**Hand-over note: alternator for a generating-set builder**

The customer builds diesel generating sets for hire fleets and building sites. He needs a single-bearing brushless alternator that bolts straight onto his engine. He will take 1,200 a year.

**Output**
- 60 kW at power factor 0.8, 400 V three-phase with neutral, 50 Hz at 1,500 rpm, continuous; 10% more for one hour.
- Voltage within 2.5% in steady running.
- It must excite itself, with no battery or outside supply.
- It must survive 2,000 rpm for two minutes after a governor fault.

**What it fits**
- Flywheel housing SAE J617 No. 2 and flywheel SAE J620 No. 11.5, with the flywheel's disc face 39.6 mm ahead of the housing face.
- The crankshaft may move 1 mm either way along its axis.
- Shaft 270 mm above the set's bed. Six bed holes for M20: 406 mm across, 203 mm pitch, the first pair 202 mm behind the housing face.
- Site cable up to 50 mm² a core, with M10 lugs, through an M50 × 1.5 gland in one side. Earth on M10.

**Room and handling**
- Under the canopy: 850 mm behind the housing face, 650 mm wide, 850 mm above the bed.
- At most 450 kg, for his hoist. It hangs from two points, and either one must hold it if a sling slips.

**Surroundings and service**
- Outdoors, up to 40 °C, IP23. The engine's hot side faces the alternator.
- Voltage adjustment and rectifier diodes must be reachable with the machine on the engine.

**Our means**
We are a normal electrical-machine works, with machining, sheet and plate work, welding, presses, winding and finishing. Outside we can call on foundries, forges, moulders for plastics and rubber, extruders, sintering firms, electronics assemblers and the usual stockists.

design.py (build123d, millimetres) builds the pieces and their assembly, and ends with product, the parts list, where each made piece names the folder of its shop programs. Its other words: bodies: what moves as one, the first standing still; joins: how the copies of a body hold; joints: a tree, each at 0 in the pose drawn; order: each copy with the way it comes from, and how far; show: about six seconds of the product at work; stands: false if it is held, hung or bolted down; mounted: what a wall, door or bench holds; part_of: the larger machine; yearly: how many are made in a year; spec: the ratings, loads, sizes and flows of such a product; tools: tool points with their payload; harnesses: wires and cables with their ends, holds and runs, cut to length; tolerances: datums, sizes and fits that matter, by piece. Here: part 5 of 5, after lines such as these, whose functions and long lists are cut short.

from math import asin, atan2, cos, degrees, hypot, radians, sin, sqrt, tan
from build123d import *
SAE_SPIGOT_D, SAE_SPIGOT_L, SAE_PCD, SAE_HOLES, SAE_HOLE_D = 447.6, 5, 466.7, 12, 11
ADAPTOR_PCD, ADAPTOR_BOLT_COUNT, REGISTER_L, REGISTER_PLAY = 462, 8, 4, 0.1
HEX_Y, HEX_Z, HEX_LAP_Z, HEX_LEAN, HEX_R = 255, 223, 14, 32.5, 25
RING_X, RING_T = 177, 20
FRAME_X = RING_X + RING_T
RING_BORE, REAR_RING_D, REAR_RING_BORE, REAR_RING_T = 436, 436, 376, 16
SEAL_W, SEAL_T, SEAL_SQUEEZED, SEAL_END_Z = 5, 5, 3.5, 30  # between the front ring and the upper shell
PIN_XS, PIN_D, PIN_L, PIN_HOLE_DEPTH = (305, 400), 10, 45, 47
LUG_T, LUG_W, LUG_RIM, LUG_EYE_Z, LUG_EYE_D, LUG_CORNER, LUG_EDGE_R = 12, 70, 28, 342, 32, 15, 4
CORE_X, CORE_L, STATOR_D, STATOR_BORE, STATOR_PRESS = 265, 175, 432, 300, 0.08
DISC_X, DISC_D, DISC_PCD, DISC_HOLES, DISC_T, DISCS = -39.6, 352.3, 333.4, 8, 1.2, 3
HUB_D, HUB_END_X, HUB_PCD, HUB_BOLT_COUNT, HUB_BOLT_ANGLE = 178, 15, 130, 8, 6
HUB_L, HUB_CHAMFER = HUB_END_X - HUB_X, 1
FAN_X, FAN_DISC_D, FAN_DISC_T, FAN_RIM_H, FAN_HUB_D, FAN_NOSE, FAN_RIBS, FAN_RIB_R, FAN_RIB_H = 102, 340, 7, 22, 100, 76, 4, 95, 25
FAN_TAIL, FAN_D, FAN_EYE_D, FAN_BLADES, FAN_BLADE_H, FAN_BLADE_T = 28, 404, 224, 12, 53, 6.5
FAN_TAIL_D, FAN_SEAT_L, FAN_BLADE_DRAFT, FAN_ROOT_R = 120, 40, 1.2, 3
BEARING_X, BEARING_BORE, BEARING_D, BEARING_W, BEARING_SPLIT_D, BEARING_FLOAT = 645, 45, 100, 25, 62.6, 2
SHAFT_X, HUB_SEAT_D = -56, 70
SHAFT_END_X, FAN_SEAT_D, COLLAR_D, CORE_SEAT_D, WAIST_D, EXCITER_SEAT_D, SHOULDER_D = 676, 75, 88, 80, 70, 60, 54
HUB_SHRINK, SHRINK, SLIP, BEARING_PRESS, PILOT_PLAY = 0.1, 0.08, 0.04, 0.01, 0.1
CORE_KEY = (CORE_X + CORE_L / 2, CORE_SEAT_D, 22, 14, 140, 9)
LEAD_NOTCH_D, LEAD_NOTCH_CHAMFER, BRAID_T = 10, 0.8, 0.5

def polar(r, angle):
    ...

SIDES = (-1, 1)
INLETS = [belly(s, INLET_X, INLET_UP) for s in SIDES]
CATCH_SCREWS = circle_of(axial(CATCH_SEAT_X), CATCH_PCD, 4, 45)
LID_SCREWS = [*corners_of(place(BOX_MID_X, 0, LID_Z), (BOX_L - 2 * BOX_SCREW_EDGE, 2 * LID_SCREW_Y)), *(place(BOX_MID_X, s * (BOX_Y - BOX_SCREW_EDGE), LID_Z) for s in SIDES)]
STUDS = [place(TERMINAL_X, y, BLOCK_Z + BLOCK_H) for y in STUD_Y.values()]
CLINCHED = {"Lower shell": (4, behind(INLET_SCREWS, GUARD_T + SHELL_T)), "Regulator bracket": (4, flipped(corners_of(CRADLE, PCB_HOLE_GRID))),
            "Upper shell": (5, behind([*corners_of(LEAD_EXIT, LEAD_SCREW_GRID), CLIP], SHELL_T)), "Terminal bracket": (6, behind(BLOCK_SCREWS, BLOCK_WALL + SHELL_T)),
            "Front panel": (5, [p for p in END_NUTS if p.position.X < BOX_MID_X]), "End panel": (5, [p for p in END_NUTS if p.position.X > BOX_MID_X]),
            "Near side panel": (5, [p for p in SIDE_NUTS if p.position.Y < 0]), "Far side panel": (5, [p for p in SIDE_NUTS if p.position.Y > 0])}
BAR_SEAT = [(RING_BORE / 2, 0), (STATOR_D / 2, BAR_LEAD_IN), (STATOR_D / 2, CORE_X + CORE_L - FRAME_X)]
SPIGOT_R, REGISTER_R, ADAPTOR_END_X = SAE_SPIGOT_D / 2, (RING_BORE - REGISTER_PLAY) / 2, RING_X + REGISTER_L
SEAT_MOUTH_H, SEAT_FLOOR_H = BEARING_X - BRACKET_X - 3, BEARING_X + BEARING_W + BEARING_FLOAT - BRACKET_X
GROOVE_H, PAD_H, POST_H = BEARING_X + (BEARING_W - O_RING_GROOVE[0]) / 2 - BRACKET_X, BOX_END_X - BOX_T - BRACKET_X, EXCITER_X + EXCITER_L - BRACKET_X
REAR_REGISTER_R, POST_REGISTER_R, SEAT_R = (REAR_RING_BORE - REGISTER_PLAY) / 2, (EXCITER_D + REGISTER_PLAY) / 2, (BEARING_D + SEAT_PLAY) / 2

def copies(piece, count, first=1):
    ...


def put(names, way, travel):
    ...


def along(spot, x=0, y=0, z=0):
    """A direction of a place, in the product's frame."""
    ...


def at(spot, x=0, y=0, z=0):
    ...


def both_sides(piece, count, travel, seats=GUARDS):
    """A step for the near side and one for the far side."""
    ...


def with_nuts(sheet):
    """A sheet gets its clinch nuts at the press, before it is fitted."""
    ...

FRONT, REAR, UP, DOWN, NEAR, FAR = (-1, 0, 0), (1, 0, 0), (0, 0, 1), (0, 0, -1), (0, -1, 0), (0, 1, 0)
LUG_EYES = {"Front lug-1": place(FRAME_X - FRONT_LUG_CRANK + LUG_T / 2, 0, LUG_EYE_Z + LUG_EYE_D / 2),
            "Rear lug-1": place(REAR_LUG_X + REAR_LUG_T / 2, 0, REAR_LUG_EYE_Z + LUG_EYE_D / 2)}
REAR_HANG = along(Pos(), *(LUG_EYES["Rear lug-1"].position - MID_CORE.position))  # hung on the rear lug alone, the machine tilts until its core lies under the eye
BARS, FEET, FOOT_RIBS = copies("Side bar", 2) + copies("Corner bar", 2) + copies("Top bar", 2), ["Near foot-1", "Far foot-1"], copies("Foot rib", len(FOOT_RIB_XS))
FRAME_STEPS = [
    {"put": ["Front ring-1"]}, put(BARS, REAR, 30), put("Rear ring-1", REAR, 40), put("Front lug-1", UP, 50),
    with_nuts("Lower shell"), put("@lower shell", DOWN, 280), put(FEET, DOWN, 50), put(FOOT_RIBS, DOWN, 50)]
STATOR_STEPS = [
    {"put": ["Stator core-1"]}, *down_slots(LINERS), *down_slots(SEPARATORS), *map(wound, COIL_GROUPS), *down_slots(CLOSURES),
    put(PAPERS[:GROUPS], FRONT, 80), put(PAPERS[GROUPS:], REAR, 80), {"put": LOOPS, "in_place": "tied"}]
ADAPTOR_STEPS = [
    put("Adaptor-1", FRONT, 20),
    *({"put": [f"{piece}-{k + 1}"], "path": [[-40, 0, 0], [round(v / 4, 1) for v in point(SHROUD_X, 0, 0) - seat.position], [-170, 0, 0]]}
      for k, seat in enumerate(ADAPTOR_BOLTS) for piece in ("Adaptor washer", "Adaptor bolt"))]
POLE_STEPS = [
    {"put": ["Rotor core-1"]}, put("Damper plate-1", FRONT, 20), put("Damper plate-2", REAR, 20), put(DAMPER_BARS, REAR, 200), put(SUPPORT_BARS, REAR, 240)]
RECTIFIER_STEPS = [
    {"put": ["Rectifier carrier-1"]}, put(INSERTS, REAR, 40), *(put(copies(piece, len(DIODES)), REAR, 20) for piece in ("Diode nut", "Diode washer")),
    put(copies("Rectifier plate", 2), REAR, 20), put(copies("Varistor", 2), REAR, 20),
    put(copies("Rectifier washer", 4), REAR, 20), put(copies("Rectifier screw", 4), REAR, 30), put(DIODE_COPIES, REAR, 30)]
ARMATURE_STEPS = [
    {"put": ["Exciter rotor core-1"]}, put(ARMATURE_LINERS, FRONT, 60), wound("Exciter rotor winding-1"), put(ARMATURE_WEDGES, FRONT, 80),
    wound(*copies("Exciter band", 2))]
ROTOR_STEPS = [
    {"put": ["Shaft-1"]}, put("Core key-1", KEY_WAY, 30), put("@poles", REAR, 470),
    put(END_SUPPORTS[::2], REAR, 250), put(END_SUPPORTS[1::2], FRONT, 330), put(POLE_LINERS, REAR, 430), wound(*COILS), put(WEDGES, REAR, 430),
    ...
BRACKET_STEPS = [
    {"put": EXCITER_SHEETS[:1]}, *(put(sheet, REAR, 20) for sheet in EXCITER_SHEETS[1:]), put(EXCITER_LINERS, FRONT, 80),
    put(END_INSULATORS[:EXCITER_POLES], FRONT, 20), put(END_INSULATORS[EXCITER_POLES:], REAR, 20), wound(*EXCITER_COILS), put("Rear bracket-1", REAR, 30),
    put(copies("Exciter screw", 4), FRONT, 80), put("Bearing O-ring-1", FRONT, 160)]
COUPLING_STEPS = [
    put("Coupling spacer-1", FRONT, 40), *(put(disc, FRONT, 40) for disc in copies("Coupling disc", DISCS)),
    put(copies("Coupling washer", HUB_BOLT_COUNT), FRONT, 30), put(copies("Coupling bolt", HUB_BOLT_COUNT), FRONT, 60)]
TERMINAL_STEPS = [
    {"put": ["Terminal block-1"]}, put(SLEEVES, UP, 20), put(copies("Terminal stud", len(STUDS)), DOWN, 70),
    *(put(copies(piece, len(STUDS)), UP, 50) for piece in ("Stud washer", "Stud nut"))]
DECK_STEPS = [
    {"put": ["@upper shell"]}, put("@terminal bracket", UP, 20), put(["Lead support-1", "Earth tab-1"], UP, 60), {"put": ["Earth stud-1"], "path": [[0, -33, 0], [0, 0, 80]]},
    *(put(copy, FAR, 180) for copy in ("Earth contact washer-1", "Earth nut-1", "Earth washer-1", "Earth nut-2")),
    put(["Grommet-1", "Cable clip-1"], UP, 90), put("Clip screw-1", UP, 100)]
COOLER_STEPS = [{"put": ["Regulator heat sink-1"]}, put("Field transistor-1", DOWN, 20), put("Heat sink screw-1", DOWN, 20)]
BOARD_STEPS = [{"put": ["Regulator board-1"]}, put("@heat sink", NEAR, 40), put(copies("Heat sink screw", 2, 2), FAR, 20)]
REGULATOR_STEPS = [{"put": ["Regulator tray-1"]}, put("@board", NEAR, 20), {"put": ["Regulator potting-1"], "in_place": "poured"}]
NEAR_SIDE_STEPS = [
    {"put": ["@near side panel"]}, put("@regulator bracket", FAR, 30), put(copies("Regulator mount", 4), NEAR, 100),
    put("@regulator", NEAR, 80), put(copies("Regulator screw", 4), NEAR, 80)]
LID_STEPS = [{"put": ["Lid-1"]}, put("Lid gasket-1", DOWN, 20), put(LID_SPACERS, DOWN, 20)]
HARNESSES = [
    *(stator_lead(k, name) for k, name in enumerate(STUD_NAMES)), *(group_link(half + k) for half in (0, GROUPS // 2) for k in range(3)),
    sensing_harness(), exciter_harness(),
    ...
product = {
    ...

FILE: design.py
    "order": [
        *FRAME_STEPS, {"group": "stator", "steps": STATOR_STEPS}, put("@stator", FRONT, 380), *both_sides("Stator pin", len(PIN_XS), 60), *ADAPTOR_STEPS,
        {"group": "poles", "steps": POLE_STEPS}, {"group": "rectifier", "steps": RECTIFIER_STEPS}, {"group": "exciter rotor", "steps": ARMATURE_STEPS},
        {"group": "rotor", "steps": ROTOR_STEPS}, put("@rotor", FRONT, 700),
        {"group": "rear bracket", "steps": BRACKET_STEPS}, put("@rear bracket", REAR, 180),
        put(copies("Bracket washer", 4), REAR, 20), put(copies("Bracket bolt", 4), REAR, 50),
        put(copies("Catch screw", len(CATCH_SCREWS)), REAR, 50), put("Bearing cap-1", REAR, 20),
        *COUPLING_STEPS,
        *(with_nuts(sheet) for sheet in CLINCHED if sheet != "Lower shell"),
        put("Shell seal-1", REAR, 500), put(copies("Shell pad", 2), UP, 30), {"group": "deck", "steps": DECK_STEPS}, {"put": ["@deck"], "path": [[LUG_T - SEAL_SQUEEZED + 1, 0, 0], [0, 0, 380]]},
        *({"put": [half], "path": [[-s * (LEAD_NOTCH_D / 2 + 1), 0, 0], [0, 0, 150]]} for half, s in zip(copies("Lead plate", 2), SIDES)), put(copies("Plate screw", 4), UP, 150),
        {"group": "terminals", "steps": TERMINAL_STEPS}, put("@terminals", UP, 90), put(copies("Block washer", 4), UP, 80), put(copies("Block screw", 4), UP, 90),
        put([*copies("Line terminal", 3), *copies("Series link", 3), "Star bar-1"], UP, 50),
        put(copies("Conical washer", len(STUDS)), UP, 50), put(copies("Terminal nut", len(STUDS)), UP, 50),
        put(copies("Sensing washer", 2), UP, 50), put(copies("Sensing screw", 2), UP, 50),
        put("Edging strip-1", UP, 330), put("@front panel", UP, 330), put("@end panel", REAR, 70),
        {"group": "heat sink", "steps": COOLER_STEPS}, {"group": "board", "steps": BOARD_STEPS},
        {"group": "regulator", "steps": REGULATOR_STEPS}, {"group": "near side", "steps": NEAR_SIDE_STEPS}, put("@near side", NEAR, 100), put("@far side panel", FAR, 40),
        *both_sides("Panel screw", 6, 20), *both_sides("Shell washer", 4, 20), *both_sides("Shell bolt", 4, 40),
        put(["Rear cover-1", "Rear lug-1"], REAR, 20), put(copies("Rear cover screw", 4), REAR, 50), put(copies("Lug washer", 4), REAR, 40),
        put(copies("Lug bolt", 2) + copies("Heel bolt", 2), REAR, 100),
        {"group": "gland plate", "steps": [{"put": ["Gland plate-1"]}, put("Cable gland-1", FAR, 20), put("Gland nut-1", NEAR, 20)]}, put("@gland plate", FAR, 30),
        put("Regulator cover-1", NEAR, 20), *both_sides("Cover screw", 4, 60),
        {"group": "lid", "steps": LID_STEPS}, put("@lid", UP, 20), put(copies("Lid screw", len(LID_SCREWS)), UP, 20),
        *both_sides("Outlet guard", 1, 50), *both_sides("Guard screw", 4, 50),
        *both_sides("Inlet panel", 1, 30, INLETS), *both_sides("Inlet screw", 4, 20, INLETS), put("Rating plate-1", along(INLETS[0], z=1), 20),
    ],
    "harnesses": HARNESSES,

    # The bearing seat is k5. The frame's two registers and the stator's seat are turned in one setting, after the last weld
    "tolerances": {
        "Shaft": {"datums": [[COLLAR_D / 2 - 2, 0, CORE_X - SHAFT_X], [(CORE_SEAT_D + SHRINK) / 2, 0, CORE_KEY[0] - SHAFT_X]], "features": [
            {"at": [(BEARING_BORE + BEARING_PRESS) / 2, 0, BEARING_X + BEARING_W / 2 - SHAFT_X], "size": [-0.008, 0.003], "position": 0.03, "ra": 0.4},
            {"at": [(HUB_SEAT_D - PILOT_PLAY) / 2, 0, DISC_X - SHAFT_X], "size": "h6", "position": 0.03}]},
        "Front ring": {"datums": [[HEX_Y - 5, 0, 0]], "features": [{"at": [RING_BORE / 2, 0, RING_T / 2], "size": "H7", "position": 0.05}]},
        "Rear ring": {"datums": [[REAR_RING_BORE / 2 + 3, 0, REAR_RING_T]], "features": [{"at": [REAR_RING_BORE / 2, 0, REAR_RING_T / 2], "size": "H7", "position": 0.05}]},
        **{bar: {"datums": [[STATOR_D / 2 - 1, 0, BAR_SEAT[-1][1]]], "features": [{"at": [STATOR_D / 2, 0, CORE_KEY[0] - FRAME_X], "size": "H7", "position": 0.05}]} for bar in ("Side bar", "Corner bar", "Top bar")},
        "Fan": {"datums": [[FAN_HUB_D / 2, 0, FAN_TAIL]], "features": [{"at": [FAN_SEAT_D / 2, 0, FAN_TAIL - FAN_SEAT_L / 2], "size": "H7", "ra": 1.6}]},
        "Coupling hub": {"datums": [[HUB_D / 2 - 5, 0, 0]], "features": [{"at": [HUB_SEAT_D / 2, 0, HUB_L / 2], "size": "H7", "ra": 1.6}]},
        "Adaptor": {"datums": [[REGISTER_R + 5, 0, RING_X], [REGISTER_R, 0, RING_X + REGISTER_L / 2]], "features": [
            {"at": [SPIGOT_R, 0, -SAE_SPIGOT_L / 2], "size": "h8", "position": 0.1}, {"at": [SAE_PCD / 2, 0, 0], "place": 0.1}]},
        "Rear bracket": {"datums": [[0, REAR_REGISTER_R + 3, 0], [0, REAR_REGISTER_R, -REGISTER_L / 2]], "features": [
            {"at": [SEAT_R, 0, SEAT_FLOOR_H - BEARING_W / 4], "size": "H7", "position": 0.05, "ra": 0.8},
            {"at": at(polar(POST_REGISTER_R, 45), z=POST_H - 1), "size": "H7", "position": 0.05}]},
        "together": [["Side bar", "Stator core"]],
    },
    "show": [{"move": {"rotor": 180}, "seconds": 2}, {"move": {"rotor": 1440}, "seconds": 4, "steady": True}],
    "stands": False,
    "mounted": FEET,  # on the set's bed; the adaptor's flange is bolted to the engine as well
    "spec": {
        "grams": 385000,  # an estimate for this frame with a short core; it holds no oil
        "volts": 400, "amps": 123, "hz": 50, "watts": 68000, "ka": 1.2, "bil_kv": 4, "watts_lost": 7000, "cooling": "IC01", "ip": 23, "rpm": 1500,
        # It hangs in the crane, is unbolted from the flywheel and its housing, and is drawn off the spigot
        "swap": {"pull": REAR, "grip": "Front lug-1", "release": "bolts", "live": False, "tools": True},
        "mates": [["Adaptor-1", "SAE adaptor 2"], [f"Coupling disc-{DISCS}", "SAE disc 11.5"], ["Gland plate-1", "gland hole M50"], ["Earth stud-1", "stud M10"], ["Terminal stud-7", "stud M10"]],
        # The torque of an hour's overload, and the whole machine on one lug as a proof load; slung from both, the front lug takes two thirds
        "loads": [{"joint": "rotor", "newton_metres": 530}, *({"on": lug, "newtons": 3900, "way": UP, "at": at(eye)} for lug, eye in LUG_EYES.items()),
                  {"on": "Rear lug-1", "newtons": 3900, "way": REAR_HANG, "at": at(LUG_EYES["Rear lug-1"])}],
    },
}
